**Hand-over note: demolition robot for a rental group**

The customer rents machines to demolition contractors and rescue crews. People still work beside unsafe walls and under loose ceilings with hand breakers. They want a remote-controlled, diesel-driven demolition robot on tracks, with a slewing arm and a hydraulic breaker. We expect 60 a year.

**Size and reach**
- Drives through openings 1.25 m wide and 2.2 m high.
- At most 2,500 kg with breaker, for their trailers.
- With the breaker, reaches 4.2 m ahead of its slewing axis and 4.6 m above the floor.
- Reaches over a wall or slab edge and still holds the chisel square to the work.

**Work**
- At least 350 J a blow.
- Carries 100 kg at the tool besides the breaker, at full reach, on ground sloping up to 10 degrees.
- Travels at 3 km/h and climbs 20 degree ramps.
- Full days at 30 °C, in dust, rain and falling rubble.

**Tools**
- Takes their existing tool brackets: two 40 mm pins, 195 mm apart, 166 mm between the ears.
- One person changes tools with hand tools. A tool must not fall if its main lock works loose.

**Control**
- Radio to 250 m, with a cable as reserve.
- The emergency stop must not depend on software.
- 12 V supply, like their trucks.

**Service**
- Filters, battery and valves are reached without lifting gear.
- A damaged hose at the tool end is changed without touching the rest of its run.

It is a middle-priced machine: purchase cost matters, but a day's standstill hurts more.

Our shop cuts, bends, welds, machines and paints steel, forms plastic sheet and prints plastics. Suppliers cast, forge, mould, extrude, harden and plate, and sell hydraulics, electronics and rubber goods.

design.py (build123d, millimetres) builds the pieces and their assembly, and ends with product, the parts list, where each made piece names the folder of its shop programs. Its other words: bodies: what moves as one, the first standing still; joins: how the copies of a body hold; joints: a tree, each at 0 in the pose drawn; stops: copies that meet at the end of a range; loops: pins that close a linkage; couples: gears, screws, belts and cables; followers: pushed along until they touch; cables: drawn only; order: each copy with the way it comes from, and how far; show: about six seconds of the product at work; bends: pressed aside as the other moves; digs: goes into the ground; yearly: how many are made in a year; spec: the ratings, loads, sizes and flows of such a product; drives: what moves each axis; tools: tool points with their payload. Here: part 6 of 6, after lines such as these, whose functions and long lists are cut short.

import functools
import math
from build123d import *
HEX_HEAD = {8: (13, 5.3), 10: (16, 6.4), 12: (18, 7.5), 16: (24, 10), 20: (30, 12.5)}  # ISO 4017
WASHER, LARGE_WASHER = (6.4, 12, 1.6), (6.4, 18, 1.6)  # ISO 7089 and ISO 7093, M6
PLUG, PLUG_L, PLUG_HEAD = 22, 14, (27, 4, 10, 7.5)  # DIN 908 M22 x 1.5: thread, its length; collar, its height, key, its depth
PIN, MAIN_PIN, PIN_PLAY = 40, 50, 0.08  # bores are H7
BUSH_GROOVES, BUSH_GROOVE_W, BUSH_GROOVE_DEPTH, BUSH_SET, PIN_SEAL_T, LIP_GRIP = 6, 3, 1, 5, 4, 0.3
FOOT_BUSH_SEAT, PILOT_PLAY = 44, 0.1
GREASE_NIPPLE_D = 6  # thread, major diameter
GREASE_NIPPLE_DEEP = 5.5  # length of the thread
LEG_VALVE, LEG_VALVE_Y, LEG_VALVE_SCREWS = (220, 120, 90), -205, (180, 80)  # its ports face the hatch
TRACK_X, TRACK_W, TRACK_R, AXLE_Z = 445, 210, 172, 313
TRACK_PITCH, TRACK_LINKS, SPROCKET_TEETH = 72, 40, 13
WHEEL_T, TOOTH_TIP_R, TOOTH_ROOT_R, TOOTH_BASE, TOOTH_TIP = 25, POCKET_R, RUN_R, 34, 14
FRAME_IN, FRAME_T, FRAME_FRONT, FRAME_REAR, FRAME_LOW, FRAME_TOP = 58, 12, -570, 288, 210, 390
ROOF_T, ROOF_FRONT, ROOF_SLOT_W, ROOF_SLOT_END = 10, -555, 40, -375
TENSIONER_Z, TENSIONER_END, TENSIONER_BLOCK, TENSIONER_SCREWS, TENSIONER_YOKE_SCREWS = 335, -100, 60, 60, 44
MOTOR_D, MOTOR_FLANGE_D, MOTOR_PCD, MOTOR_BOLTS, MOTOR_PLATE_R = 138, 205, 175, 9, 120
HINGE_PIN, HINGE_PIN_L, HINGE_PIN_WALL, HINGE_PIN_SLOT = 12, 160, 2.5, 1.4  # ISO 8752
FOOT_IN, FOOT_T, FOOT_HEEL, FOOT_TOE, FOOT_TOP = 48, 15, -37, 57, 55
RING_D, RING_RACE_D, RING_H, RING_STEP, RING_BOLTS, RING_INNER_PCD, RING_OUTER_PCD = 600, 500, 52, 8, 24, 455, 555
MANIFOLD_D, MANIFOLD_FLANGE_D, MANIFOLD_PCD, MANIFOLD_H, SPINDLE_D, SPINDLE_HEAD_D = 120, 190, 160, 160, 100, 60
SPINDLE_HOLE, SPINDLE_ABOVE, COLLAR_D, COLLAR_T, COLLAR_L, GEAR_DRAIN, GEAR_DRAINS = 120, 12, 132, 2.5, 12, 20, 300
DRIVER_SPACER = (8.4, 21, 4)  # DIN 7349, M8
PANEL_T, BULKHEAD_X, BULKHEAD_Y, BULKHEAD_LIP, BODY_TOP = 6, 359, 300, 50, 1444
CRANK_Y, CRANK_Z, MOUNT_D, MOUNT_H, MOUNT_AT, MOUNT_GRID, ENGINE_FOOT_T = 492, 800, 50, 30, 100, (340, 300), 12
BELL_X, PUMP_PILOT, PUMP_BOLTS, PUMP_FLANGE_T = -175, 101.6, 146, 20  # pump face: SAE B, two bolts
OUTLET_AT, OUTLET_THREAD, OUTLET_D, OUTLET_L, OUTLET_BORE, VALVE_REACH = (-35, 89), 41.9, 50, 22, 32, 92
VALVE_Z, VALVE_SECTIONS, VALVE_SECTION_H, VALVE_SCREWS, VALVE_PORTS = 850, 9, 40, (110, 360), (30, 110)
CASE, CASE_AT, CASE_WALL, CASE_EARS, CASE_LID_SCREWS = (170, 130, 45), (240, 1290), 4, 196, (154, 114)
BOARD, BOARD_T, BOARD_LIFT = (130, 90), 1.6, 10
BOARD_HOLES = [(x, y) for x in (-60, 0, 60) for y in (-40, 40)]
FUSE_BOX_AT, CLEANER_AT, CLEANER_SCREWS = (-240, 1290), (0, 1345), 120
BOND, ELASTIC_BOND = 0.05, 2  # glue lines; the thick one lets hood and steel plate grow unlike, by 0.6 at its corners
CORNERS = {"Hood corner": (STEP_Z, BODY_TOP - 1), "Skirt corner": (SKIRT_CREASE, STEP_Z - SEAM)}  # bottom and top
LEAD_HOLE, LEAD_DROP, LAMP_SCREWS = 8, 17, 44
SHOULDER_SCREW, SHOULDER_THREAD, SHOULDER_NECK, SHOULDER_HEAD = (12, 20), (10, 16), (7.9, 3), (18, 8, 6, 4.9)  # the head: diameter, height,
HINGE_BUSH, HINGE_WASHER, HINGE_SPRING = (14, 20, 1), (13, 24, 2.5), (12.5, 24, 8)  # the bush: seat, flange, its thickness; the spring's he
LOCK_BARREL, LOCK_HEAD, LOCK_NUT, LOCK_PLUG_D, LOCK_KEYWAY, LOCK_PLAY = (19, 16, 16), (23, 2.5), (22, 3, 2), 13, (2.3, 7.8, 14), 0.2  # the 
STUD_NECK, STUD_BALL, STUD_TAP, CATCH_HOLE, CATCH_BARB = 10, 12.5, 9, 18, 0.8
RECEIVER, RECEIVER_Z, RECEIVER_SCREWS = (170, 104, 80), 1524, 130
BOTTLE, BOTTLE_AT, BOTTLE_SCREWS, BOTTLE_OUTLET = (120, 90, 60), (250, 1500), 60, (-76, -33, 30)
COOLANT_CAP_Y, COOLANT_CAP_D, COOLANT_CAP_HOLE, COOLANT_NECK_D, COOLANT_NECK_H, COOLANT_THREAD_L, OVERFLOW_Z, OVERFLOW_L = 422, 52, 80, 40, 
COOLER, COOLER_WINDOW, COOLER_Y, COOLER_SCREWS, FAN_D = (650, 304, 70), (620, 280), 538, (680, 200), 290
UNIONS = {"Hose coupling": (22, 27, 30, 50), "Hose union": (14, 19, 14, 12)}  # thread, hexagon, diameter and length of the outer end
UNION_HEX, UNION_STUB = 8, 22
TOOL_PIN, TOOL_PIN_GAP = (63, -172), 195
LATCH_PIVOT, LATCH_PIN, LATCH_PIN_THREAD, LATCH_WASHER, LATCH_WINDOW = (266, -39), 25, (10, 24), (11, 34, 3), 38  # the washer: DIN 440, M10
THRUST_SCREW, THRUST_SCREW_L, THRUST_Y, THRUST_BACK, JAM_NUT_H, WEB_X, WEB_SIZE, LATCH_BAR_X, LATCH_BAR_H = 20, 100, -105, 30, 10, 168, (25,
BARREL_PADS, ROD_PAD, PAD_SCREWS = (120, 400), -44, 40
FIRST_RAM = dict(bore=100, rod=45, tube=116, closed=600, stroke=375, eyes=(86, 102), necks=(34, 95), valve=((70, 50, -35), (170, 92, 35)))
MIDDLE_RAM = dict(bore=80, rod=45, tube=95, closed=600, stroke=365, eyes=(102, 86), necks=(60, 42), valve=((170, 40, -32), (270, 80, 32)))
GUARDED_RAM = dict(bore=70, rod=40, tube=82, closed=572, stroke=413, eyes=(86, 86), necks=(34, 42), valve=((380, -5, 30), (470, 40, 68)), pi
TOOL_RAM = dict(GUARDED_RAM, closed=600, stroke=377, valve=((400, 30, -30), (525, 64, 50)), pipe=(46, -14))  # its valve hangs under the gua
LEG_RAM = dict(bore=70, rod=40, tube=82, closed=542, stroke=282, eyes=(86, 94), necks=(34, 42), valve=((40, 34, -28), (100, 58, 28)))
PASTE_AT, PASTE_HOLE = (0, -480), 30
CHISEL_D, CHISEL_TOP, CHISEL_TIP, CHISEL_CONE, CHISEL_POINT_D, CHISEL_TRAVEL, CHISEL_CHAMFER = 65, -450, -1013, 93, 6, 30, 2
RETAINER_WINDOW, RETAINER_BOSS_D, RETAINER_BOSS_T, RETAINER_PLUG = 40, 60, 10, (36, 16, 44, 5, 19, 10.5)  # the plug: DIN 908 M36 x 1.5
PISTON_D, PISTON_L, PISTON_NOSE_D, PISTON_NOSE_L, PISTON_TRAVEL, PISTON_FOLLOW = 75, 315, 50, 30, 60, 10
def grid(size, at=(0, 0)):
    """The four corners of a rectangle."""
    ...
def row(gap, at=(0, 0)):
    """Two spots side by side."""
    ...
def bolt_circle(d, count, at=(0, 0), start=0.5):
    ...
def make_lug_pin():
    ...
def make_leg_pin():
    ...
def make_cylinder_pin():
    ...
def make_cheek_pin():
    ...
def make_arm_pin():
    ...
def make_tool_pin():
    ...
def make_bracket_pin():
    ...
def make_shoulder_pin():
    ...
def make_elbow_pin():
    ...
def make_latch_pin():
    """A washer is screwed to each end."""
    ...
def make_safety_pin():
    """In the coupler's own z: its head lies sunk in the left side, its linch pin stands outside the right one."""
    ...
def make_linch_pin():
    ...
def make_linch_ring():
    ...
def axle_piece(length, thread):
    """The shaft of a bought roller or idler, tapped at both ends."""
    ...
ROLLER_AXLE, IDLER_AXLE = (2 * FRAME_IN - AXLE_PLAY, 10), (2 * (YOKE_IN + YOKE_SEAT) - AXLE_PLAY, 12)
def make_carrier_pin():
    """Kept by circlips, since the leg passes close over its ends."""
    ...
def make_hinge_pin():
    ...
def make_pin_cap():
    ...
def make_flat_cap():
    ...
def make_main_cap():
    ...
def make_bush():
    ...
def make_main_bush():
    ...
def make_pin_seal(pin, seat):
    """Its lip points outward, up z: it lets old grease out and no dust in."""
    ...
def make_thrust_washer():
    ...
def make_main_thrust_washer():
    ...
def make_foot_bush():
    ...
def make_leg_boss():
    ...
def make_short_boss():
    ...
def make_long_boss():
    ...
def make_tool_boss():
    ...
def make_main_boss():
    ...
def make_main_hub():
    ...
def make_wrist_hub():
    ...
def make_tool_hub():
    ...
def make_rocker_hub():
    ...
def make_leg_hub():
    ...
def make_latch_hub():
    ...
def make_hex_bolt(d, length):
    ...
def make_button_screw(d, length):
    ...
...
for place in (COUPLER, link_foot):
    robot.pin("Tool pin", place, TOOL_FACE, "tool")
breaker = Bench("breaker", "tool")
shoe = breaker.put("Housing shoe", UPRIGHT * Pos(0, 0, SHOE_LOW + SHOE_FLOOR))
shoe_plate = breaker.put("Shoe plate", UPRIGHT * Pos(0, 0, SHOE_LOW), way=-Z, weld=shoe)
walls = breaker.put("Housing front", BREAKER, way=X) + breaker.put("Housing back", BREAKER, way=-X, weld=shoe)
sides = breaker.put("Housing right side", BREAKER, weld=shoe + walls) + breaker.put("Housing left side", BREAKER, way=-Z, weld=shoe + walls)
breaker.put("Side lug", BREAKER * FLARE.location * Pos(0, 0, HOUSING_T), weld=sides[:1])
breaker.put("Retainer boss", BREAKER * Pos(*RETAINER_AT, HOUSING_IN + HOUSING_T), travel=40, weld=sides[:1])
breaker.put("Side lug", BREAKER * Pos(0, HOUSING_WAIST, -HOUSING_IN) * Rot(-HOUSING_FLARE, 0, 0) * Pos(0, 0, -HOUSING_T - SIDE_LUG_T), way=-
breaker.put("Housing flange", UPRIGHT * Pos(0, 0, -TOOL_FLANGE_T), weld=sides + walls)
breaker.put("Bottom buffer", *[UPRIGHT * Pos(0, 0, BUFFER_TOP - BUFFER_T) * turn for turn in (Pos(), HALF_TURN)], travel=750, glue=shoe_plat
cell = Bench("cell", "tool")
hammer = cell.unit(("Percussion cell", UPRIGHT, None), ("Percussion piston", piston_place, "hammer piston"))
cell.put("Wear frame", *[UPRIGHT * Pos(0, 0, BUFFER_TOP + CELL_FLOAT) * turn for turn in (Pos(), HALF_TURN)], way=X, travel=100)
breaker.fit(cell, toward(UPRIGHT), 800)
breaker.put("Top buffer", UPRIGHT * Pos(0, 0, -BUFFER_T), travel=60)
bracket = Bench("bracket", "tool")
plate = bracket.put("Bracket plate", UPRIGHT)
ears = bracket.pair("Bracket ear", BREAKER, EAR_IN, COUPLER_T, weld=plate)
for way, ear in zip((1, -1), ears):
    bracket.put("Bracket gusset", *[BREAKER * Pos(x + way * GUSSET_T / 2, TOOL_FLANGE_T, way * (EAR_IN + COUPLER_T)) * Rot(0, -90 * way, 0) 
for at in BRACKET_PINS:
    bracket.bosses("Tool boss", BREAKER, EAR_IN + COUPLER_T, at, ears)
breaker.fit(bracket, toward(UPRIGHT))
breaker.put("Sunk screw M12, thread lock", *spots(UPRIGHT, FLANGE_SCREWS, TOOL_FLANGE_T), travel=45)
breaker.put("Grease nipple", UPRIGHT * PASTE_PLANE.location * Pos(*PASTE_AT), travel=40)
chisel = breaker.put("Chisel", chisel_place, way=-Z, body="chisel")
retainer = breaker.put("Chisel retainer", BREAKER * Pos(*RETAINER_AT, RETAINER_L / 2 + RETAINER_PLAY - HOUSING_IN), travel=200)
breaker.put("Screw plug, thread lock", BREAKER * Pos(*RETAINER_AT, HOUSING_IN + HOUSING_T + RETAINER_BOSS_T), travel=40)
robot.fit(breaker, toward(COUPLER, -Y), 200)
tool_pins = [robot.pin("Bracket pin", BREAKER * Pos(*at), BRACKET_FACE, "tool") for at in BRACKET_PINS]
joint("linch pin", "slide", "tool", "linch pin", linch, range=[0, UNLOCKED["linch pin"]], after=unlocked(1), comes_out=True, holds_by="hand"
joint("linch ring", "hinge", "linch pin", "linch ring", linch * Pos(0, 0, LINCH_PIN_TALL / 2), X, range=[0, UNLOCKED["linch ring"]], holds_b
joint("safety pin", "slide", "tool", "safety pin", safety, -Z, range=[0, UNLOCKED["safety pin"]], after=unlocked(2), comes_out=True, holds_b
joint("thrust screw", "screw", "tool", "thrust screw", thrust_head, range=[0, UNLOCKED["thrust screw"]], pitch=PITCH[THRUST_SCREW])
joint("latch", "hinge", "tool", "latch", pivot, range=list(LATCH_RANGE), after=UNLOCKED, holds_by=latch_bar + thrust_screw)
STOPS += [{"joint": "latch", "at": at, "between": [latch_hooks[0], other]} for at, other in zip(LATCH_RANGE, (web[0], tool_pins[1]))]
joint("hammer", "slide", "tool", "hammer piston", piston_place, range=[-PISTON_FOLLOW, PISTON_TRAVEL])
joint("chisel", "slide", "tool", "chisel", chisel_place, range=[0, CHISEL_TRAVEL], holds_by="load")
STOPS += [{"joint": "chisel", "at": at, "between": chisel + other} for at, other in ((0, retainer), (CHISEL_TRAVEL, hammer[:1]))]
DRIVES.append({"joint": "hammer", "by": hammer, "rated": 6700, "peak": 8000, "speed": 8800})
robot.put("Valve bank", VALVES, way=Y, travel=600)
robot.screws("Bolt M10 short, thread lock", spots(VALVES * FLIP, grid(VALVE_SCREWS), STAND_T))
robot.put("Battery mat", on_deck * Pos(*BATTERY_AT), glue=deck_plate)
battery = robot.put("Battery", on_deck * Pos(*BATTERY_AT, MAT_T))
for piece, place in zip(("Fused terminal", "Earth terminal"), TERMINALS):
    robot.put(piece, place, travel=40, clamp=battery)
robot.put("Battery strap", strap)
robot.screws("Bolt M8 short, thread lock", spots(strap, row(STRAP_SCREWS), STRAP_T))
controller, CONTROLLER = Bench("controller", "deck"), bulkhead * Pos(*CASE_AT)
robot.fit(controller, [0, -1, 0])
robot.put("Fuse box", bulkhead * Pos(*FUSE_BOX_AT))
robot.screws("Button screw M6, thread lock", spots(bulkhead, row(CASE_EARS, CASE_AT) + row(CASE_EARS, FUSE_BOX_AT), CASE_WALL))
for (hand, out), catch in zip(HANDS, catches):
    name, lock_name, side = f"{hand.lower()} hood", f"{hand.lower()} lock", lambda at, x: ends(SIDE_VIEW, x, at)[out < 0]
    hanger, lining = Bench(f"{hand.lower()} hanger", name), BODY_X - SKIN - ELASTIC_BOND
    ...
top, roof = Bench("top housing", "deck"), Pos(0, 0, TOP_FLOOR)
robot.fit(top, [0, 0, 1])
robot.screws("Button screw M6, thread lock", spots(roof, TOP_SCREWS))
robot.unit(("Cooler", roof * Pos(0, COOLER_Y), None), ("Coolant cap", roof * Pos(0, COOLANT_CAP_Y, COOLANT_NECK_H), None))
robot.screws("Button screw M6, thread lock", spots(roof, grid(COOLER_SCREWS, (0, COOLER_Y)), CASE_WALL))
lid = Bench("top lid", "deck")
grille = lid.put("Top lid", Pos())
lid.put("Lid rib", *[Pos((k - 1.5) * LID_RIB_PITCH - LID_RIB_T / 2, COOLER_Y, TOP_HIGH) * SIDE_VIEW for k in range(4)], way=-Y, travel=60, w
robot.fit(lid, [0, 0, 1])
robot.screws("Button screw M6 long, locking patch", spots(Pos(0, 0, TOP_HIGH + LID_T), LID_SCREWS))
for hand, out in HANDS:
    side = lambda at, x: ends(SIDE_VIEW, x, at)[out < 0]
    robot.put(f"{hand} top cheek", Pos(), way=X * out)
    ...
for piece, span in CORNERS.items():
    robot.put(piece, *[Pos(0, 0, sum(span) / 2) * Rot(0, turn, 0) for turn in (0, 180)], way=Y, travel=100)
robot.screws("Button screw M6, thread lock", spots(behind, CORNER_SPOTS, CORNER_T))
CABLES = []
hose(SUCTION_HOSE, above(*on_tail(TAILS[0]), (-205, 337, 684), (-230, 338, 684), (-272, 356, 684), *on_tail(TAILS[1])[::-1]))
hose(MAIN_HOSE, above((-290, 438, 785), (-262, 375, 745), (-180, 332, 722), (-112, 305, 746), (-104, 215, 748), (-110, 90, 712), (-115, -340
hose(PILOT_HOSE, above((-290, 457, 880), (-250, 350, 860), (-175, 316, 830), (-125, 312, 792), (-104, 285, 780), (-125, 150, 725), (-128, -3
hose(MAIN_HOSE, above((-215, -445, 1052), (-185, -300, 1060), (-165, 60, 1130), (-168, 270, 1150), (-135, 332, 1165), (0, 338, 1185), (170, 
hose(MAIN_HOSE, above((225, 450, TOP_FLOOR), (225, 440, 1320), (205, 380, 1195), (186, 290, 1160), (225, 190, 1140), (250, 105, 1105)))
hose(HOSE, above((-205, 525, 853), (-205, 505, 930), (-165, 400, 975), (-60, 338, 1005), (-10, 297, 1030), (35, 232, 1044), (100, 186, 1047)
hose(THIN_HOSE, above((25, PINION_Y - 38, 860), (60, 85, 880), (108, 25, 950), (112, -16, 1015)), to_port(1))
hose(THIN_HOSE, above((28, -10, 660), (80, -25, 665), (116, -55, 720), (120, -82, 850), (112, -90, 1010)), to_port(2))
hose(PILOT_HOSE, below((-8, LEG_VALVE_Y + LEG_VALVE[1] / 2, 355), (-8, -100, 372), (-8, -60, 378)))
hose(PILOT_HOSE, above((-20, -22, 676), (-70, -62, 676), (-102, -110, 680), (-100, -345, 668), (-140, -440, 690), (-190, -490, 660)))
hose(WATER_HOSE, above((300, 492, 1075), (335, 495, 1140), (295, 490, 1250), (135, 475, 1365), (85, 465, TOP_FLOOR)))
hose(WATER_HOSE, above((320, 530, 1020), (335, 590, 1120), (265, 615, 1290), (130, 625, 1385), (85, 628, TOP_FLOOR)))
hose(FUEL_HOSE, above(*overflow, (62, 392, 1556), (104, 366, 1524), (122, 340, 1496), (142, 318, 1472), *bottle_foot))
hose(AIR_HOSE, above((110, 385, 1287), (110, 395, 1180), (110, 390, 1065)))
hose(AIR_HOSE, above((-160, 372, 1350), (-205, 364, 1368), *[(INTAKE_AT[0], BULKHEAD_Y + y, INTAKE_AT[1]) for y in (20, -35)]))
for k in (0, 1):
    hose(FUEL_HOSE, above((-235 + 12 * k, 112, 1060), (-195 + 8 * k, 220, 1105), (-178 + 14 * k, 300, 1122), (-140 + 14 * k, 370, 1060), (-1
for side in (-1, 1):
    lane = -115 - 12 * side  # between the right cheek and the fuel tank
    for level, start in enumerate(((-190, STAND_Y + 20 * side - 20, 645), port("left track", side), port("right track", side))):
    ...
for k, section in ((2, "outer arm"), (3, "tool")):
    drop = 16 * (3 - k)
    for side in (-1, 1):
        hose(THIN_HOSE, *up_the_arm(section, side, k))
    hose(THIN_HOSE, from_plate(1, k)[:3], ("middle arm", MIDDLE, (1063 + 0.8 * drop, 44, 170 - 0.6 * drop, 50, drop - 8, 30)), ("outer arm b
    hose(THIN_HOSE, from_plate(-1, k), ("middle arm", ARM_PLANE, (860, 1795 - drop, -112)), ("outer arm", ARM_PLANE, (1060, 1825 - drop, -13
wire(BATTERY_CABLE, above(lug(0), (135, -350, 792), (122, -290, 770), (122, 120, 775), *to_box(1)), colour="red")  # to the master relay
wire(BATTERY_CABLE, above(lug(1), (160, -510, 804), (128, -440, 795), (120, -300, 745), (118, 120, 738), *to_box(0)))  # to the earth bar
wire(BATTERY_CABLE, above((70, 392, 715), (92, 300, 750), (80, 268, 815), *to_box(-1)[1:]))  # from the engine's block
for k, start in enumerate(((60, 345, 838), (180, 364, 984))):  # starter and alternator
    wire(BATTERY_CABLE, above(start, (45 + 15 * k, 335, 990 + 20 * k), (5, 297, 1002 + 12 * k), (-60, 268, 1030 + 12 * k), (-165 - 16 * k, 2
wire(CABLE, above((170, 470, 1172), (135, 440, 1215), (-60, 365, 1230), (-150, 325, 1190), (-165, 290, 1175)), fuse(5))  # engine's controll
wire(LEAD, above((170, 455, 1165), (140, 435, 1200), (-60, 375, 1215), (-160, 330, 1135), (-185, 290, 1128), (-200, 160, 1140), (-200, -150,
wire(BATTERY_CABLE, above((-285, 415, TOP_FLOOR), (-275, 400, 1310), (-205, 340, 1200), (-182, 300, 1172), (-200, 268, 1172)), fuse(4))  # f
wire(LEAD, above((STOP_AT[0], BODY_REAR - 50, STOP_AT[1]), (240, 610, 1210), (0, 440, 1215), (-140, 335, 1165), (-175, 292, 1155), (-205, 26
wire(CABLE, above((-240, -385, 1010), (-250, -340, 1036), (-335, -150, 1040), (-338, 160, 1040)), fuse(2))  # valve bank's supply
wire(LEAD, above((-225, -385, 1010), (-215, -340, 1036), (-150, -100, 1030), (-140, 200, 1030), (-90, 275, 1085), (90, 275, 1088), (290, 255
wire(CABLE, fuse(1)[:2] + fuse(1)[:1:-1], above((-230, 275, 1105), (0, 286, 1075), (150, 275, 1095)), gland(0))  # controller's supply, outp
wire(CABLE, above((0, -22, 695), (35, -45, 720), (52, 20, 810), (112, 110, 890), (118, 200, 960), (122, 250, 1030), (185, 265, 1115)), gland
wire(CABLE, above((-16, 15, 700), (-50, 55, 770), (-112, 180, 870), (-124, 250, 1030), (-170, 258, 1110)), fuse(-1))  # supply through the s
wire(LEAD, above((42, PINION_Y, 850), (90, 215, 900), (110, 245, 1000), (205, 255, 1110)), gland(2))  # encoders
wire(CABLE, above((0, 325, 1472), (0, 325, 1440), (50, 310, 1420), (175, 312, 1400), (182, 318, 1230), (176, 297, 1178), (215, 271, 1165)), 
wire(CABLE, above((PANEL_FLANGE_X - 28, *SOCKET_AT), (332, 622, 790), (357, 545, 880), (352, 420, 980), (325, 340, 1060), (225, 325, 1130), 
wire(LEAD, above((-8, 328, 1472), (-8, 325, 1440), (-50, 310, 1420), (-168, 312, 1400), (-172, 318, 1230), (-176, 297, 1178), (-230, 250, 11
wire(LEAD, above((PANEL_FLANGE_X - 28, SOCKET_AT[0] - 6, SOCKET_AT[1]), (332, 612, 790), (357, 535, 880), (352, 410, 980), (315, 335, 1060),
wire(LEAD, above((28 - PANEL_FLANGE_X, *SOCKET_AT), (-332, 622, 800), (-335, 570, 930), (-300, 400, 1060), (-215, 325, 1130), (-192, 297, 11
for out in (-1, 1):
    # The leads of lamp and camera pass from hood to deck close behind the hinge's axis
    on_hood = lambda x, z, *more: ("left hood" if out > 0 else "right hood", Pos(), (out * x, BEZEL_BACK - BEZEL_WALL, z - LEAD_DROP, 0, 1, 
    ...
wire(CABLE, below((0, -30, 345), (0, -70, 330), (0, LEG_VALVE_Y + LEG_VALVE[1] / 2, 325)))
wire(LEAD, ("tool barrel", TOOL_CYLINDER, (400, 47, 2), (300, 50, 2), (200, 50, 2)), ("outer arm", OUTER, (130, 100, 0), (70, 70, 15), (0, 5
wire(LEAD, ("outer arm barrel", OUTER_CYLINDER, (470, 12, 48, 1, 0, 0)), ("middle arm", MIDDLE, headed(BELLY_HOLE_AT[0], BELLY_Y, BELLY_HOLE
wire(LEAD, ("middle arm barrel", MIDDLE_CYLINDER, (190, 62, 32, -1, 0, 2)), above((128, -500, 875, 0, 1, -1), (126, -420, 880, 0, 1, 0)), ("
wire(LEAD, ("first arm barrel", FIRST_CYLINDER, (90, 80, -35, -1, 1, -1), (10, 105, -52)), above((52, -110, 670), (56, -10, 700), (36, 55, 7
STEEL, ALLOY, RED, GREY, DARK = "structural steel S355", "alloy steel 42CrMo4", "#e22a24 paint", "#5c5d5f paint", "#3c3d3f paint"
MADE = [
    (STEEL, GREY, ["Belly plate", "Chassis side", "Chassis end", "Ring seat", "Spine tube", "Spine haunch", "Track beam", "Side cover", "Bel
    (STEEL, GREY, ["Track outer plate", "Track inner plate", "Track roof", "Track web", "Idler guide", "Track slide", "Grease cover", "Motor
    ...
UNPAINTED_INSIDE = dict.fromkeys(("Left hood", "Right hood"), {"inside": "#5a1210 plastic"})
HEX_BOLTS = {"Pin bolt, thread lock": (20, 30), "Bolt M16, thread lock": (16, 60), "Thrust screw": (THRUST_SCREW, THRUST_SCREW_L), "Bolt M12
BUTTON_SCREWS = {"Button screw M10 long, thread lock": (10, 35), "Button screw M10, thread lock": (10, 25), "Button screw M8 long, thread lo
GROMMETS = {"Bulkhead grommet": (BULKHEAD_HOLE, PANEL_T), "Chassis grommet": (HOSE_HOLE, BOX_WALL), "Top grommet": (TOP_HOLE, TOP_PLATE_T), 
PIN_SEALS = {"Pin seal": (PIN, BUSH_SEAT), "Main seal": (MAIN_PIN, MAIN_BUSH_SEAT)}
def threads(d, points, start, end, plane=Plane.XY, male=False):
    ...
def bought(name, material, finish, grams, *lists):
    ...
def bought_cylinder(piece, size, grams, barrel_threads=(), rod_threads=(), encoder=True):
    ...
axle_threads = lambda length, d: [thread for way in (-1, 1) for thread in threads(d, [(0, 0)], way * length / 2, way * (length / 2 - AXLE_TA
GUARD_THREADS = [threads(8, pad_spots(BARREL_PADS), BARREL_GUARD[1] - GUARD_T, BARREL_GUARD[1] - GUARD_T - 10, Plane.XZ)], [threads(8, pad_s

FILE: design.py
TRAVEL_DRIVE = "hydraulic travel drive 1300 N m: axial piston motor 12 cm3, planetary gearbox 37:1, spring brake, counterbalance valve, speed encoder"
ROLLER = "track roller 114 with 40 mm shaft: hardened shell, bronze bushes and thrust collars in oil, floating face seals"
IDLER = "track idler 276 with 40 mm shaft: hardened rim, bronze bushes and thrust collars in oil, floating face seals"
SLEW_RING = "slewing ring bearing 600, four-point ball, centring spigots, lip seals, internal gear module 5, 80 teeth"
SLEW_DRIVE = "hydraulic slew drive: orbital motor 250 cm3 with spring brake 750 N m, relief valves, encoder and pinion module 5, 13 teeth"
MANIFOLD = "hydraulic rotary manifold, 8 passages, with 6-way slip ring and absolute encoder"
HAMMER = "hydraulic breaker power cell 400 J, 50 L/min: cylinder with nitrogen head, valve, piston, thrust ring and raised port blocks, for a 65 mm chisel"
TENSIONER = "track tensioner: grease cylinder with check valve and recoil spring, 20 kN preload"  # in reverse the drive's peak puts 17.5 kN on the idler
CONTROLLER_BOX = "die-cast enclosure 170 x 130 x 49, IP67, with flanges, seal and cable glands"
LINCH_PIN = "linch pin 6 x 42, shaft up to 28, DIN 11023"
CAM_LOCK = "cam lock 19 x 16, cam 35, offset 4, 2 keys, keyed alike"
COOLER_UNIT = "water and oil cooler 650 x 304 with two guarded blowing fans 290, 12 V 250 W; filler neck with overflow and 0.9 bar pressure and vacuum cap"
LASHING_POINT = "weld-on lashing and lifting point: closed forged ring 14, grade 100, in a forged keeper; lashing capacity 30 kN, working load 1.5 t"
BOUGHT = {
    **{name: {"bought": f"ISO4017 M{d}x{length}", "finish": "zinc steel"} for name, (d, length) in HEX_BOLTS.items()},
    **{name: {"bought": f"ISO7380 M{d}x{length}", "finish": "blackened steel"} for name, (d, length) in BUTTON_SCREWS.items()},
    "Ring screw M12, thread lock": {"bought": "ISO4762 M12x60"},
    "Sunk screw M12, thread lock": {"bought": "ISO10642 M12x35", "finish": "zinc steel"},
    "Washer": {"bought": "ISO7089 M6", "finish": "blackened steel"},
    "Large washer": bought("large washer ISO 7093 M6, 18 x 1.6, blackened", "mild steel", "blackened steel", 2.79),
    "Shoulder screw, thread lock": bought("shoulder screw 12 x 20, M10, ISO 7379, 12.9", "alloy steel 12.9", "blackened steel", 40.2, threads(SHOULDER_THREAD[0], [(0, 0)], -SHOULDER_NECK[1], -SHOULDER_THREAD[1], male=True)),
    "Hinge washer": {"bought": "ISO7089 M12", "finish": "zinc steel"},
    "Hinge spring": bought("hollow rubber spring 24 x 12.5 x 8, CR 70 Shore A", "rubber CR", "black rubber", 3.5),
    "Hinge bush": bought("flanged plain bush 12 x 14 x 9, flange 20, plastic", "filled pa6 with solid lubricant", "dark grey plastic", 0.77),
    "Lock barrel": bought(CAM_LOCK, "zinc die-cast", "blackened steel", 17.6, threads(LOCK_BARREL[0], [(0, 0)], 0, -LOCK_BARREL[2], male=True)),
    "Lock plug": bought(CAM_LOCK, "zinc die-cast, with a zinc steel cam", "blackened steel", 22.5),
    "Lock nut": bought(CAM_LOCK, "zinc steel", "zinc steel", 3.2, threads(LOCK_BARREL[0], [(0, 0)], -LOCK_NUT[2], -LOCK_NUT[2] - LOCK_NUT[1])),
    "Ball stud": bought("ball stud 12.5 for a rubber catch, tapped M6", "stainless steel", "stainless steel", 12, threads(6, [(0, 0)], 0, -STUD_TAP)),
    "Hood catch": {**bought(f"rubber socket for a {STUD_BALL} mm ball stud, {CATCH_HOLE} mm hole, {PANEL_T} mm panel, EPDM", "rubber EPDM", "black rubber", 3), "flexible": True},
    "Hood bond": bought(f"elastic polyurethane adhesive, laid {ELASTIC_BOND} mm thick", "rubber", "black rubber", 80),
    "Clinch nut": {"bought": "CLINCH M6"},
    "Jam nut": {"bought": f"ISO4035 M{THRUST_SCREW}", "finish": "zinc steel"},
    "Latch washer": bought("large washer DIN 440 M10, 34 x 3", "mild steel", RED, 19),
    "Linch pin": bought(LINCH_PIN, "mild steel", "zinc steel", 13.9),
    "Linch ring": bought(LINCH_PIN, "spring steel", "zinc steel", 10),
    "Screw plug, thread lock": bought("screw plug DIN908 M36x1.5, steel, hexagon socket 19", "mild steel S235", "zinc steel", 160, threads(RETAINER_PLUG[0], [(0, 0)], 0, -RETAINER_PLUG[1], male=True)),
    "Port plug": bought("screw plug DIN908 M22x1.5, steel, hexagon socket 10, with captive seal", "mild steel S235", "zinc steel", 51.3, threads(PLUG, [(0, 0)], 0, -PLUG_L, male=True)),
    "Hose coupling": bought("flat-face quick coupling DN12, 250 bar, with bulkhead stud M22 x 1.5", "steel", "blackened steel", 330, threads(22, [(0, 0)], 0, -UNION_STUB, male=True)),
    "Hose union": bought("straight bulkhead union M14 x 1.5, 315 bar", "steel", "blackened steel", 45, threads(14, [(0, 0)], 0, -UNION_STUB, male=True)),
    "Grease nipple": bought("grease nipple M6, DIN 71412 A, straight", "zinc steel", "zinc steel", 3.1, threads(GREASE_NIPPLE_D, [(0, 0)], 0, -GREASE_NIPPLE_DEEP, male=True)),
    "Hinge pin": bought(f"slotted spring pin ISO 8752 {HINGE_PIN} x {HINGE_PIN_L}, heavy duty", "spring steel", "oiled spring steel", 90),
    "Foot bush": bought(f"wrapped bronze bush {PIN} x {FOOT_BUSH_SEAT} x {FOOT_T} with graphite pockets", "bronze", "bronze", 34),
    "Lashing eye": bought(LASHING_POINT, "alloy steel, quenched and tempered", RED, 320),
    "Eye keeper": bought(LASHING_POINT, "structural steel S355", RED, 250),
    **{name: bought(f"pin dust seal {pin} x {seat} x {PIN_SEAL_T}, NBR lip in a steel case", "rubber NBR", "black rubber", round(pin / 5)) for name, (pin, seat) in PIN_SEALS.items()},
    "Track roller": bought(ROLLER, "steel", GREY, 2800),
    "Roller axle": bought(ROLLER, "steel", "steel", 1100, axle_threads(*ROLLER_AXLE)),
    "Idler wheel": bought(IDLER, "steel", GREY, 10200),
    "Idler axle": bought(IDLER, "steel", "steel", 850, axle_threads(*IDLER_AXLE)),
    **{name: {**bought(f"rubber grommet for a {hole} mm hole, {panel} mm panel", "rubber", "black rubber", round(hole * (panel + 10) / 130)), "flexible": True} for name, (hole, panel) in GROMMETS.items()},
    "Board screw M3": {"bought": "ISO7045 M3x6"},
    "Circlip": bought("shaft circlip DIN 471 40 x 1.75, groove 37.5 x 1.85", "spring steel", "blackened spring steel", 6.01),
    "Panel nut": bought("panel nut M22 x 1.5", "brass", "nickel", 12, threads(22, [(0, 0)], 0, 6)),
    **bought_cylinder("First cylinder", FIRST_RAM, (19000, 11500)),
    **bought_cylinder("Middle cylinder", MIDDLE_RAM, (14000, 9500)),
    **bought_cylinder("Leg cylinder", LEG_RAM, (10000, 7200), encoder=False),
    **bought_cylinder("Guarded cylinder", GUARDED_RAM, (10000, 7600), *GUARD_THREADS),
    **bought_cylinder("Tool cylinder", TOOL_RAM, (10000, 7600), *GUARD_THREADS),
    "Rubber track": {**bought(f"rubber track {TRACK_W} x {TRACK_PITCH} x {TRACK_LINKS}, endless toothed belt with steel cords", "rubber", "#38393b rubber", 32000), "flexible": True},
    "Travel motor": bought(TRAVEL_DRIVE, "cast iron", GREY, 14000, threads(10, bolt_circle(MOTOR_PCD, MOTOR_BOLTS - 1), -FRAME_IN, -38)),
    "Travel hub": bought(TRAVEL_DRIVE, "cast iron", GREY, 11000, threads(10, bolt_circle(MOTOR_PCD, MOTOR_BOLTS), -WHEEL_T / 2, -29.5)),
    "Track tensioner": bought(TENSIONER, "steel", DARK, 6300, threads(10, [(TENSIONER_END - TENSIONER_FRONT - TENSIONER_BLOCK / 2, side * TENSIONER_SCREWS / 2) for side in (-1, 1)], TENSIONER_Z + ROOF_T - FRAME_TOP, TENSIONER_Z + ROOF_T - FRAME_TOP + 20, Plane.XZ)),
    "Tensioner plunger": bought(TENSIONER, "steel", DARK, 1200, threads(10, [(0, side * TENSIONER_YOKE_SCREWS / 2) for side in (-1, 1)], 0, 20, Plane.YZ)),
    "Leg valve block": bought("hydraulic solenoid valve block, 4 sections, load sensing, 12 V, CAN", "steel", "zinc steel", 11000, threads(8, grid(LEG_VALVE_SCREWS), 0, 16)),
    "Slew inner ring": bought(SLEW_RING, "steel", "steel", 23000),
    "Slew outer ring": bought(SLEW_RING, "steel", DARK, 32000, threads(12, bolt_circle(RING_OUTER_PCD, RING_BOLTS), RING_TOP, RING_TOP - 28), *[threads(GREASE_NIPPLE_D, [(0, 0)], 0, -10, plane) for plane in RACE_NIPPLES]),
    "Slew motor": bought(SLEW_DRIVE, "cast iron", DARK, 19000),
    "Slew pinion": bought(SLEW_DRIVE, "steel", "steel", 2900),
    "Manifold housing": bought(MANIFOLD, "cast iron", DARK, 9000),
    "Manifold spindle": bought(MANIFOLD, "steel", "steel", 10000),

    "Spindle collar": bought(f"push-in pipe seal, NBR, for {SPINDLE_D} mm in a {SPINDLE_HOLE} mm hole", "rubber NBR", "black rubber", 45),
    "Driver spacer": bought("thick washer DIN 7349 M8, 21 x 4", "mild steel", "zinc steel", 9),
    "Engine mount": bought("rubber engine mount 50 x 30 M10, stud 18 mm and tapped hole", "steel and rubber", "black rubber", 130, threads(10, [(0, 0)], 0, -18, male=True), threads(10, [(0, 0)], MOUNT_H, MOUNT_H - 16)),
    "Diesel engine": bought("diesel engine 22.2 kW, three cylinders, water-cooled, with flywheel coupling, insulated silencer, fuel filter and water separator, 12 V starter, 90 A alternator, fuel solenoid, and CAN controller with governor, glow timer, coolant and oil sensors", "cast iron", DARK, 135000, threads(12, row(PUMP_BOLTS), BELL_X, BELL_X + 26, Plane.YZ)),
    "Piston pump": bought("variable axial piston pump 28 cm3, load sensing, power limiter, 210 bar, SAE B, inlet elbow with barbed tail for 38 mm hose", "cast iron", DARK, 17000),
    "Air cleaner": bought("engine air cleaner 120 x 320 with bracket", "PP", "black plastic", 1800, threads(8, row(CLEANER_SCREWS), 0, 14)),
    "Valve bank": bought("proportional hydraulic valve bank, 9 sections, load sensing, 70 L/min, CAN drivers 12 V, pilot cut-off valve", "cast iron", "#1d1d1f paint", 38000, threads(10, grid(VALVE_SCREWS), 0, 20)),
    "Oil filter": bought("tank-top return oil filter with breather, dipstick, gasket and temperature sensor", "aluminium", DARK, 2600),
    "Tank outlet": bought("weld-on half socket G 1 1/4, EN 10241", "mild steel S235", DARK, 100, threads(OUTLET_THREAD, [(0, 0)], OUTLET_L, 0)),
    "Suction valve": bought("angle ball valve DN32, G 1 1/4 male with swivel nut, barbed tail for 38 mm hose, lockable wing handle", "brass", "nickel", 1100, threads(OUTLET_THREAD, [(0, 0)], 0, 4 - OUTLET_L, male=True)),
    "Hose clamp": bought("bolted safety shell clamp for hose 38 x 7, EN 14420-3", "aluminium", "aluminium", 150),
    "Case drain elbow": bought("adjustable elbow M22 x 1.5 with O-ring and dip tube 16 x 220", "steel", "zinc steel", 290, threads(PLUG, [(0, 0)], 0, -PLUG_L, male=True)),
    "Fuel filler": bought("fuel filler with angled neck, vented cap, gasket, pick-up and level sender", "aluminium", DARK, 900),
    "Battery": bought("starter battery 12 V 60 Ah, lead-acid AGM", "PP", "black plastic", 17500),
    "Fused terminal": bought("battery terminal clamp with fuse 250 A and insulating cap", "brass", "red plastic", 160),
    "Earth terminal": bought("battery terminal clamp", "brass", "tin-plated steel", 90),
    "Controller case": bought(CONTROLLER_BOX, "aluminium", "grey paint", 520, threads(3, BOARD_HOLES, BOARD_LIFT, BOARD_LIFT - 7), threads(4, grid(CASE_LID_SCREWS), CASE[2], CASE[2] - 12)),
    "Controller lid": bought("lid of the " + CONTROLLER_BOX, "aluminium", "grey paint", 230),
    "Fuse box": bought("fuse and relay box 12 V, with battery master relay 250 A, two-channel stop relay, starter and fan relays", "PA6-GF30", "black plastic", 900),
    "Emergency stop button": bought("emergency stop mushroom switch, panel thread M22 x 1.5, two NC contacts, IP67", "PA6", "red plastic", 60, threads(22, [(0, 0)], 0, -16, male=True)),
    "Tether socket": bought("circular panel connector M22, 7 poles, IP67, for the console's cable", "aluminium", "black plastic", 110, threads(22, [(0, 0)], 0, -16, male=True)),
    "Master switch": bought("key switch, panel thread M22 x 1.5, IP67, for the battery's master relay", "aluminium", "black plastic", 120, threads(22, [(0, 0)], 0, -16, male=True)),
    "Cooler": bought(COOLER_UNIT, "aluminium", "black paint", 17000, threads(COOLANT_NECK_D, [(0, COOLANT_CAP_Y - COOLER_Y)], COOLANT_NECK_H, COOLANT_NECK_H - COOLANT_THREAD_L, male=True)),
    "Coolant cap": bought(COOLER_UNIT, "stainless steel", "zinc steel", 90, threads(COOLANT_NECK_D, [(0, 0)], 0, -COOLANT_THREAD_L)),
    "Radio receiver": bought("radio remote control receiver with video link, 300 m, CAN, two safety relays for the stop, 12 V", "PC", "#5c5d5f plastic", 1100, threads(6, row(RECEIVER_SCREWS), 0, 12)),
    "Coolant bottle": bought("coolant recovery bottle 0.6 L with vented cap and level marks", "PP", "white plastic", 190, threads(6, row(BOTTLE_SCREWS), 0, 12)),
    "Head lamp": bought("LED work lamp 12 V 18 W, IP67", "aluminium", "silver", 380, threads(6, row(LAMP_SCREWS), 0, 12)),
    "Marker lamp": bought("LED marker lamp 12 V 2 W, IP67", "PC", "#8b8c8e plastic", 40),
    "Camera": bought("camera 12 V 2 W, IP67", "aluminium", DARK, 220, threads(6, [(0, 0)], 0, 12)),
    "Percussion cell": bought(HAMMER, "steel", DARK, 54000, threads(GREASE_NIPPLE_D, [PASTE_AT], 0, -10, PASTE_PLANE)),
    "Percussion piston": bought(HAMMER, "steel", "steel", 10400),
}


def copies(name, piece):
    return [place * piece for place in PLACES[name]]


if __name__ == "__main__":
    assembly = Compound(children=[
        *copies("Belly plate", make_belly_plate()),  # Belly plate
        *copies("Chassis side", make_chassis_side()),  # Chassis side
        *copies("Chassis end", make_chassis_end()),  # Chassis end
        *copies("Ring seat", make_ring_seat()),  # Ring seat
        *copies("Spine tube", make_spine_tube()),  # Spine tube
        *copies("Spine haunch", make_spine_haunch()),  # Spine haunch
        *copies("Carrier back", make_carrier_back()),  # Carrier back
        *copies("Carrier floor", make_carrier_floor()),  # Carrier floor
        *copies("Carrier web", make_carrier_web()),  # Carrier web
        *copies("Carrier face", make_carrier_face()),  # Carrier face
        *copies("Leg hub", make_leg_hub()),  # Leg hub
        *copies("Track beam", make_track_beam()),  # Track beam
        *copies("Track inner plate", make_track_inner_plate()),  # Track inner plate
        *copies("Idler guide", make_idler_guide()),  # Idler guide
        *copies("Roller saddle", make_roller_saddle()),  # Roller saddle
        *copies("Motor rib", make_motor_rib()),  # Motor rib
        *copies("Track web", make_track_web()),  # Track web
        *copies("Track roof", make_track_roof()),  # Track roof
        *copies("Track outer plate", make_track_outer_plate()),  # Track outer plate
        *copies("Bush", make_bush()),  # Bush
        *copies("Pin seal", make_pin_seal(*PIN_SEALS["Pin seal"])),  # Pin seal
        *copies("Thrust washer", make_thrust_washer()),  # Thrust washer
        *copies("Grease nipple", make_grease_nipple_nipple()),  # Grease nipple
        *copies("Chassis grommet", make_grommet(*GROMMETS["Chassis grommet"])),  # Chassis grommet
        *copies("Access plate", make_access_plate()),  # Access plate
        *copies("Button screw M6, thread lock", make_button_screw(*BUTTON_SCREWS["Button screw M6, thread lock"])),  # Button screw M6, thread lock
        *copies("Side cover", make_side_cover()),  # Side cover
        *copies("Belly hatch", make_belly_hatch()),  # Belly hatch
        *copies("Leg valve block", make_leg_valve()),  # Leg valve block
        *copies("Bolt M8, thread lock", make_hex_bolt(*HEX_BOLTS["Bolt M8, thread lock"])),  # Bolt M8, thread lock
        *copies("Idler wheel", make_idler_wheel()),  # Idler wheel
        *copies("Idler axle", axle_piece(*IDLER_AXLE)),  # Idler axle
        *copies("Yoke back", make_yoke_back()),  # Yoke back
        *copies("Yoke arm", make_yoke_arm()),  # Yoke arm
        *copies("Track tensioner", make_tensioner()),  # Track tensioner
        *copies("Tensioner plunger", make_tensioner_plunger()),  # Tensioner plunger
        *copies("Bolt M10, thread lock", make_hex_bolt(*HEX_BOLTS["Bolt M10, thread lock"])),  # Bolt M10, thread lock
        *copies("Sunk screw M12, thread lock", make_sunk_screw()),  # Sunk screw M12, thread lock
        *copies("Button screw M10, thread lock", make_button_screw(*BUTTON_SCREWS["Button screw M10, thread lock"])),  # Button screw M10, thread lock
        *copies("Track slide", make_track_slide()),  # Track slide
        *copies("Grease cover", make_grease_cover()),  # Grease cover
        *copies("Track roller", make_track_roller()),  # Track roller
        *copies("Roller axle", axle_piece(*ROLLER_AXLE)),  # Roller axle
        *copies("Button screw M10 long, thread lock", make_button_screw(*BUTTON_SCREWS["Button screw M10 long, thread lock"])),  # Button screw M10 long, thread lock
        *copies("Travel motor", make_travel_motor()),  # Travel motor
        *copies("Travel hub", make_travel_hub()),  # Travel hub
        *copies("Sprocket", make_sprocket()),  # Sprocket
        *copies("Bolt M10 long, thread lock", make_hex_bolt(*HEX_BOLTS["Bolt M10 long, thread lock"])),  # Bolt M10 long, thread lock
        *copies("Rubber track", make_rubber_track()),  # Rubber track
        *copies("Leg cylinder barrel", ram_barrel(**LEG_RAM)),  # Leg cylinder barrel
        *copies("Leg cylinder rod", ram_rod(**LEG_RAM)),  # Leg cylinder rod
        *copies("Carrier pin", make_carrier_pin()),  # Carrier pin
        *copies("Circlip", make_external_circlip_ring()),  # Circlip
        *copies("Leg right half", make_leg_right_half()),  # Leg right half
        *copies("Leg left half", make_leg_left_half()),  # Leg left half
        *copies("Leg belly", make_leg_belly()),  # Leg belly
        *copies("Leg boss", make_leg_boss()),  # Leg boss
        *copies("Leg pin", make_leg_pin()),  # Leg pin
        *copies("Flat cap", make_flat_cap()),  # Flat cap
        *copies("Pin bolt, thread lock", make_hex_bolt(*HEX_BOLTS["Pin bolt, thread lock"])),  # Pin bolt, thread lock
        *copies("Foot sole", make_foot_sole()),  # Foot sole
        *copies("Foot end", make_foot_end()),  # Foot end
        *copies("Foot cheek", make_foot_cheek()),  # Foot cheek
        *copies("Lashing eye", make_lashing_eye()),  # Lashing eye
        *copies("Eye keeper", make_eye_keeper()),  # Eye keeper
        *copies("Foot bush", make_foot_bush()),  # Foot bush
        *copies("Foot pad", make_foot_pad()),  # Foot pad
        *copies("Leg cover left half", make_cover_left_half()),  # Leg cover left half
        *copies("Leg cover right half", make_cover_right_half()),  # Leg cover right half
        *copies("Hinge pin", make_hinge_pin()),  # Hinge pin
        *copies("Manifold housing", make_manifold_housing()),  # Manifold housing
        *copies("Manifold spindle", make_manifold_spindle()),  # Manifold spindle
        *copies("Slew inner ring", make_slew_inner_ring()),  # Slew inner ring
        *copies("Slew outer ring", make_slew_outer_ring()),  # Slew outer ring
        *copies("Ring screw M12, thread lock", make_ring_screw()),  # Ring screw M12, thread lock
        *copies("Deck plate", make_deck_plate()),  # Deck plate
        *copies("Arm cheek", make_arm_cheek()),  # Arm cheek
        *copies("Main boss", make_main_boss()),  # Main boss
        *copies("Long boss", make_long_boss()),  # Long boss
        *copies("Bulkhead", make_bulkhead()),  # Bulkhead
        *copies("Hinge post", make_hinge_post()),  # Hinge post
        *copies("Hinge lug", make_hinge_lug()),  # Hinge lug
        *copies("Valve stand", make_valve_stand()),  # Valve stand
        *copies("Stand gusset", make_stand_gusset()),  # Stand gusset
        *copies("Battery stop", make_battery_stop()),  # Battery stop
        *copies("Bulkhead grommet", make_grommet(*GROMMETS["Bulkhead grommet"])),  # Bulkhead grommet
        *copies("Intake grommet", make_grommet(*GROMMETS["Intake grommet"])),  # Intake grommet
        *copies("Port plug", make_screw_plug(PLUG, PLUG_L, *PLUG_HEAD)),  # Port plug
        *copies("Bolt M12 long, thread lock", make_hex_bolt(*HEX_BOLTS["Bolt M12 long, thread lock"])),  # Bolt M12 long, thread lock
        *copies("Spindle collar", make_spindle_collar()),  # Spindle collar
        *copies("Driver spacer", make_washer(*DRIVER_SPACER)),  # Driver spacer
        *copies("Manifold driver", make_manifold_driver()),  # Manifold driver
        *copies("Button screw M8 long, thread lock", make_button_screw(*BUTTON_SCREWS["Button screw M8 long, thread lock"])),  # Button screw M8 long, thread lock
        *copies("Slew motor", make_slew_motor()),  # Slew motor
        *copies("Slew pinion", make_slew_pinion()),  # Slew pinion
        *copies("Bolt M12, thread lock", make_hex_bolt(*HEX_BOLTS["Bolt M12, thread lock"])),  # Bolt M12, thread lock
        *copies("Counterweight", make_counterweight()),  # Counterweight
        *copies("Bolt M16, thread lock", make_hex_bolt(*HEX_BOLTS["Bolt M16, thread lock"])),  # Bolt M16, thread lock
        *copies("Engine mount", make_engine_mount()),  # Engine mount
        *copies("Diesel engine", make_diesel_engine()),  # Diesel engine
        *copies("Piston pump", make_piston_pump()),  # Piston pump
        *copies("Bolt M10 short, thread lock", make_hex_bolt(*HEX_BOLTS["Bolt M10 short, thread lock"])),  # Bolt M10 short, thread lock
        *copies("Air cleaner", make_air_cleaner()),  # Air cleaner
        *copies("Bolt M8 short, thread lock", make_hex_bolt(*HEX_BOLTS["Bolt M8 short, thread lock"])),  # Bolt M8 short, thread lock
        *copies("Rear panel", make_rear_panel()),  # Rear panel
        *copies("Hood catch", make_hood_catch()),  # Hood catch
        *copies("Emergency stop button", make_stop_button()),  # Emergency stop button
        *copies("Panel nut", make_nut(22, 28, 6)),  # Panel nut
        *copies("Tether socket", make_tether_socket()),  # Tether socket
        *copies("Master switch", make_master_switch()),  # Master switch
        *copies("First cylinder barrel", ram_barrel(**FIRST_RAM)),  # First cylinder barrel
        *copies("First cylinder rod", ram_rod(**FIRST_RAM)),  # First cylinder rod
        *copies("Middle cylinder barrel", ram_barrel(**MIDDLE_RAM)),  # Middle cylinder barrel
        *copies("Middle cylinder rod", ram_rod(**MIDDLE_RAM)),  # Middle cylinder rod
        *copies("Guarded cylinder barrel", ram_barrel(**GUARDED_RAM, pads=BARREL_PADS)),  # Guarded cylinder barrel
        *copies("Guarded cylinder rod", ram_rod(**GUARDED_RAM, guarded=True)),  # Guarded cylinder rod
        *copies("Tool cylinder barrel", ram_barrel(**TOOL_RAM, pads=BARREL_PADS)),  # Tool cylinder barrel
        *copies("Tool cylinder rod", ram_rod(**TOOL_RAM, guarded=True)),  # Tool cylinder rod
        *copies("Barrel guard", make_barrel_guard()),  # Barrel guard
        *copies("Button screw M8, thread lock", make_button_screw(*BUTTON_SCREWS["Button screw M8, thread lock"])),  # Button screw M8, thread lock
        *copies("Rod guard", make_rod_guard()),  # Rod guard

        *copies("Guard glide", make_guard_glide()),  # Guard glide
        *copies("Cheek pin", make_cheek_pin()),  # Cheek pin
        *copies("Pin cap", make_pin_cap()),  # Pin cap
        *copies("First arm side", make_first_arm_side()),  # First arm side
        *copies("Main hub", make_main_hub()),  # Main hub
        *copies("First arm flange", make_first_arm_flange()),  # First arm flange
        *copies("Hose guide", make_hose_guide()),  # Hose guide
        *copies("Main bush", make_main_bush()),  # Main bush
        *copies("Main seal", make_pin_seal(*PIN_SEALS["Main seal"])),  # Main seal
        *copies("Main thrust washer", make_main_thrust_washer()),  # Main thrust washer
        *copies("Shoulder pin", make_shoulder_pin()),  # Shoulder pin
        *copies("Main cap", make_main_cap()),  # Main cap
        *copies("Lug pin", make_lug_pin()),  # Lug pin
        *copies("Middle arm side", make_middle_arm_side()),  # Middle arm side
        *copies("Fork plate", make_fork_plate()),  # Fork plate
        *copies("Middle arm back", make_middle_arm_back()),  # Middle arm back
        *copies("Middle arm belly", make_middle_arm_belly()),  # Middle arm belly
        *copies("Middle arm keel", make_middle_arm_keel()),  # Middle arm keel
        *copies("Arm grommet", make_grommet(*GROMMETS["Arm grommet"])),  # Arm grommet
        *copies("Short boss", make_short_boss()),  # Short boss
        *copies("Hose plate", make_hose_plate()),  # Hose plate
        *copies("Hose roof", make_hose_roof()),  # Hose roof
        *copies("Hose coupling", make_union(*UNIONS["Hose coupling"])),  # Hose coupling
        *copies("Hose union", make_union(*UNIONS["Hose union"])),  # Hose union
        *copies("Elbow pin", make_elbow_pin()),  # Elbow pin
        *copies("Cylinder pin", make_cylinder_pin()),  # Cylinder pin
        *copies("Outer arm side", make_outer_arm_side()),  # Outer arm side
        *copies("Wrist hub", make_wrist_hub()),  # Wrist hub
        *copies("Rocker hub", make_rocker_hub()),  # Rocker hub
        *copies("Tool hub", make_tool_hub()),  # Tool hub
        *copies("Outer arm back", make_outer_arm_back()),  # Outer arm back
        *copies("Outer arm belly", make_outer_arm_belly()),  # Outer arm belly
        *copies("Arm pin", make_arm_pin()),  # Arm pin
        *copies("Rocker", make_rocker()),  # Rocker
        *copies("Link bar", make_link_bar()),  # Link bar
        *copies("Coupler web", make_coupler_web()),  # Coupler web
        *copies("Coupler hook", make_coupler_hook()),  # Coupler hook
        *copies("Coupler nose", make_coupler_nose()),  # Coupler nose
        *copies("Coupler side", make_coupler_side()),  # Coupler side
        *copies("Tool boss", make_tool_boss()),  # Tool boss
        *copies("Latch hub", make_latch_hub()),  # Latch hub
        *copies("Latch hook", make_latch_hook()),  # Latch hook
        *copies("Latch pin", make_latch_pin()),  # Latch pin
        *copies("Latch bar", make_latch_bar()),  # Latch bar
        *copies("Latch washer", make_washer(*LATCH_WASHER)),  # Latch washer
        *copies("Thrust screw", make_hex_bolt(*HEX_BOLTS["Thrust screw"])),  # Thrust screw
        *copies("Jam nut", make_nut(THRUST_SCREW, HEX_HEAD[THRUST_SCREW][0], JAM_NUT_H)),  # Jam nut
        *copies("Safety pin", make_safety_pin()),  # Safety pin
        *copies("Linch pin", make_linch_pin()),  # Linch pin
        *copies("Linch ring", make_linch_ring()),  # Linch ring
        *copies("Tool pin", make_tool_pin()),  # Tool pin
        *copies("Housing shoe", make_housing_shoe()),  # Housing shoe
        *copies("Shoe plate", make_shoe_plate()),  # Shoe plate
        *copies("Housing front", make_housing_front()),  # Housing front
        *copies("Housing back", make_housing_back()),  # Housing back
        *copies("Housing right side", make_housing_right_side()),  # Housing right side
        *copies("Housing left side", make_housing_left_side()),  # Housing left side
        *copies("Side lug", make_side_lug()),  # Side lug
        *copies("Retainer boss", make_retainer_boss()),  # Retainer boss
        *copies("Housing flange", make_housing_flange()),  # Housing flange
        *copies("Bottom buffer", make_bottom_buffer()),  # Bottom buffer
        *copies("Wear frame", make_wear_frame()),  # Wear frame
        *copies("Top buffer", make_top_buffer()),  # Top buffer
        *copies("Percussion cell", make_percussion_cell()),  # Percussion cell
        *copies("Percussion piston", make_percussion_piston()),  # Percussion piston
        *copies("Bracket plate", make_bracket_plate()),  # Bracket plate
        *copies("Bracket ear", make_bracket_ear()),  # Bracket ear
        *copies("Bracket gusset", make_bracket_gusset()),  # Bracket gusset
        *copies("Chisel", make_chisel()),  # Chisel
        *copies("Chisel retainer", make_chisel_retainer()),  # Chisel retainer
        *copies("Screw plug, thread lock", make_screw_plug(*RETAINER_PLUG)),  # Screw plug, thread lock
        *copies("Bracket pin", make_bracket_pin()),  # Bracket pin
        *copies("Tank floor", make_tank_floor()),  # Tank floor
        *copies("Tank lid", make_tank_lid()),  # Tank lid
        *copies("Oil tank lid", make_oil_tank_lid()),  # Oil tank lid
        *copies("Tank tunnel", make_tank_tunnel()),  # Tank tunnel
        *copies("Tank end", make_tank_end()),  # Tank end
        *copies("Tank outlet end", make_tank_outlet_end()),  # Tank outlet end
        *copies("Tank outlet", make_tank_outlet()),  # Tank outlet
        *copies("Drain boss", make_drain_boss()),  # Drain boss
        *copies("Case drain elbow", make_case_elbow()),  # Case drain elbow
        *copies("Tank ring", make_tank_ring()),  # Tank ring
        *copies("Oil filter", make_oil_filter()),  # Oil filter
        *copies("Button screw M6 long, locking patch", make_button_screw(*BUTTON_SCREWS["Button screw M6 long, locking patch"])),  # Button screw M6 long, locking patch
        *copies("Fuel filler", make_fuel_filler()),  # Fuel filler
        *copies("Suction valve", make_suction_valve()),  # Suction valve
        *copies("Hose clamp", make_hose_clamp()),  # Hose clamp
        *copies("Valve bank", make_valve_bank()),  # Valve bank
        *copies("Battery mat", make_battery_mat()),  # Battery mat
        *copies("Battery", make_battery()),  # Battery
        *copies("Fused terminal", battery_terminal(True)),  # Fused terminal
        *copies("Earth terminal", battery_terminal(False)),  # Earth terminal
        *copies("Battery strap", make_battery_strap()),  # Battery strap
        *copies("Controller case", make_controller_case()),  # Controller case
        *copies("Controller board", make_controller_board()),  # Controller board
        *copies("Board screw M3", make_board_screw()),  # Board screw M3
        *copies("Controller lid", make_controller_lid()),  # Controller lid
        *copies("Button screw M4", make_button_screw(*BUTTON_SCREWS["Button screw M4"])),  # Button screw M4
        *copies("Fuse box", make_fuse_box()),  # Fuse box
        *copies("Left skirt", make_left_skirt()),  # Left skirt
        *copies("Skirt bracket", make_skirt_bracket()),  # Skirt bracket
        *copies("Hood stop", make_hood_stop()),  # Hood stop
        *copies("Hood plate", make_hood_plate()),  # Hood plate
        *copies("Hood arm", make_hood_arm()),  # Hood arm
        *copies("Hood bond", make_hood_bond()),  # Hood bond
        *copies("Hinge bush", make_hinge_bush()),  # Hinge bush
        *copies("Hinge washer", make_washer(*HINGE_WASHER)),  # Hinge washer
        *copies("Hinge spring", make_washer(*HINGE_SPRING)),  # Hinge spring
        *copies("Shoulder screw, thread lock", make_shoulder_screw()),  # Shoulder screw, thread lock
        *copies("Lock barrel", make_lock_barrel()),  # Lock barrel
        *copies("Lock nut", make_lock_nut()),  # Lock nut
        *copies("Lock plug", make_lock_plug()),  # Lock plug
        *copies("Ball stud", make_ball_stud()),  # Ball stud
        *copies("Right skirt", make_right_skirt()),  # Right skirt
        *copies("Top plate", make_top_plate()),  # Top plate
        *copies("Top front", make_top_front()),  # Top front
        *copies("Top rear", make_top_rear()),  # Top rear
        *copies("Top side", make_top_side()),  # Top side
        *copies("Top grommet", make_grommet(*GROMMETS["Top grommet"])),  # Top grommet
        *copies("Clinch nut", make_clinch_nut()),  # Clinch nut
        *copies("Radio receiver", make_radio_receiver()),  # Radio receiver
        *copies("Cover screw M6, locking patch", make_button_screw(*BUTTON_SCREWS["Cover screw M6, locking patch"])),  # Cover screw M6, locking patch
        *copies("Coolant bottle", make_coolant_bottle()),  # Coolant bottle
        *copies("Cooler", make_cooler()),  # Cooler
        *copies("Coolant cap", make_coolant_cap()),  # Coolant cap
        *copies("Top lid", make_top_lid()),  # Top lid
        *copies("Lid rib", make_lid_rib()),  # Lid rib
        *copies("Left top cheek", make_left_top_cheek()),  # Left top cheek
        *copies("Marker lamp", make_marker_lamp()),  # Marker lamp
        *copies("Cheek clamp", make_cheek_clamp()),  # Cheek clamp
        *copies("Washer", make_washer(*WASHER)),  # Washer
        *copies("Left bezel", make_left_bezel()),  # Left bezel
        *copies("Head lamp", make_head_lamp()),  # Head lamp
        *copies("Camera", make_camera()),  # Camera
        *copies("Left hood", make_left_hood()),  # Left hood
        *copies("Large washer", make_washer(*LARGE_WASHER)),  # Large washer
        *copies("Right top cheek", make_right_top_cheek()),  # Right top cheek
        *copies("Right bezel", make_right_bezel()),  # Right bezel
        *copies("Right hood", make_right_hood()),  # Right hood
        *copies("Hood corner", corner_piece(*CORNERS["Hood corner"])),  # Hood corner
        *copies("Skirt corner", corner_piece(*CORNERS["Skirt corner"])),  # Skirt corner
    ])

LEGS, TRACKS = [f"{name} leg" for name in LEG_FRAMES], [f"{side} track" for side in TRACK_FRAMES]
AXES = ("slew", "first arm", "middle arm", "outer arm", "tool")
AT_REST, ON_THE_FLOOR, OVERHEAD = (dict(zip(AXES, angles)) for angles in ((0, 0, 0, 0, 0), (25, -50, 35, 5, -2), (-35, -35, 55, 25, 55)))
BLOW = [{"move": {"hammer": up, "chisel": CHISEL_TRAVEL + min(up, 0)}, "seconds": seconds} for up, seconds in ((PISTON_TRAVEL, 0.15), (0, 0.05), (-PISTON_FOLLOW, 0.05))]

product = {
    "name": "Remote-controlled demolition robot, diesel, tracked, with hydraulic breaker",
    "yearly": 60,
    "pieces": {**{name: {"folder": name.lower().replace(" ", "_"), "material": material, "finish": finish, **UNPAINTED_INSIDE.get(name, {})} for material, finish, names in MADE for name in names}, **BOUGHT},
    "bodies": BODIES,
    "joins": JOINS,
    "joints": JOINTS,
    "loops": LOOPS,
    "couples": COUPLES,
    "followers": FOLLOWERS,
    "stops": STOPS,
    "bends": BENDS,
    "drives": DRIVES,
    "tools": [{"on": "Coupler hook-1", "at": point(COUPLER, TOOL_PIN[0] + TOOL_PIN_GAP / 2, TOOL_PIN[1], 0), "payload_kg": 100}],
    "cables": CABLES,
    "order": robot.steps,
    "digs": ["Chisel-1"],
    "show": [
        {"move": {**dict.fromkeys(LEGS, 55), **dict.fromkeys(TRACKS, 180)}, "seconds": 0.8},
        {"move": {**dict.fromkeys(LEGS, 0), **dict.fromkeys(TRACKS, 360)}, "seconds": 0.8},
        {"move": ON_THE_FLOOR, "seconds": 1.3},
        *BLOW * 4,
        {"move": OVERHEAD, "seconds": 1.4},
        *BLOW * 2,
        {"move": {**AT_REST, "hammer": 0, "chisel": 0}, "seconds": 1.2},
    ],
    "spec": {"grams": 2075000 + 180000, "volts": 12},
}
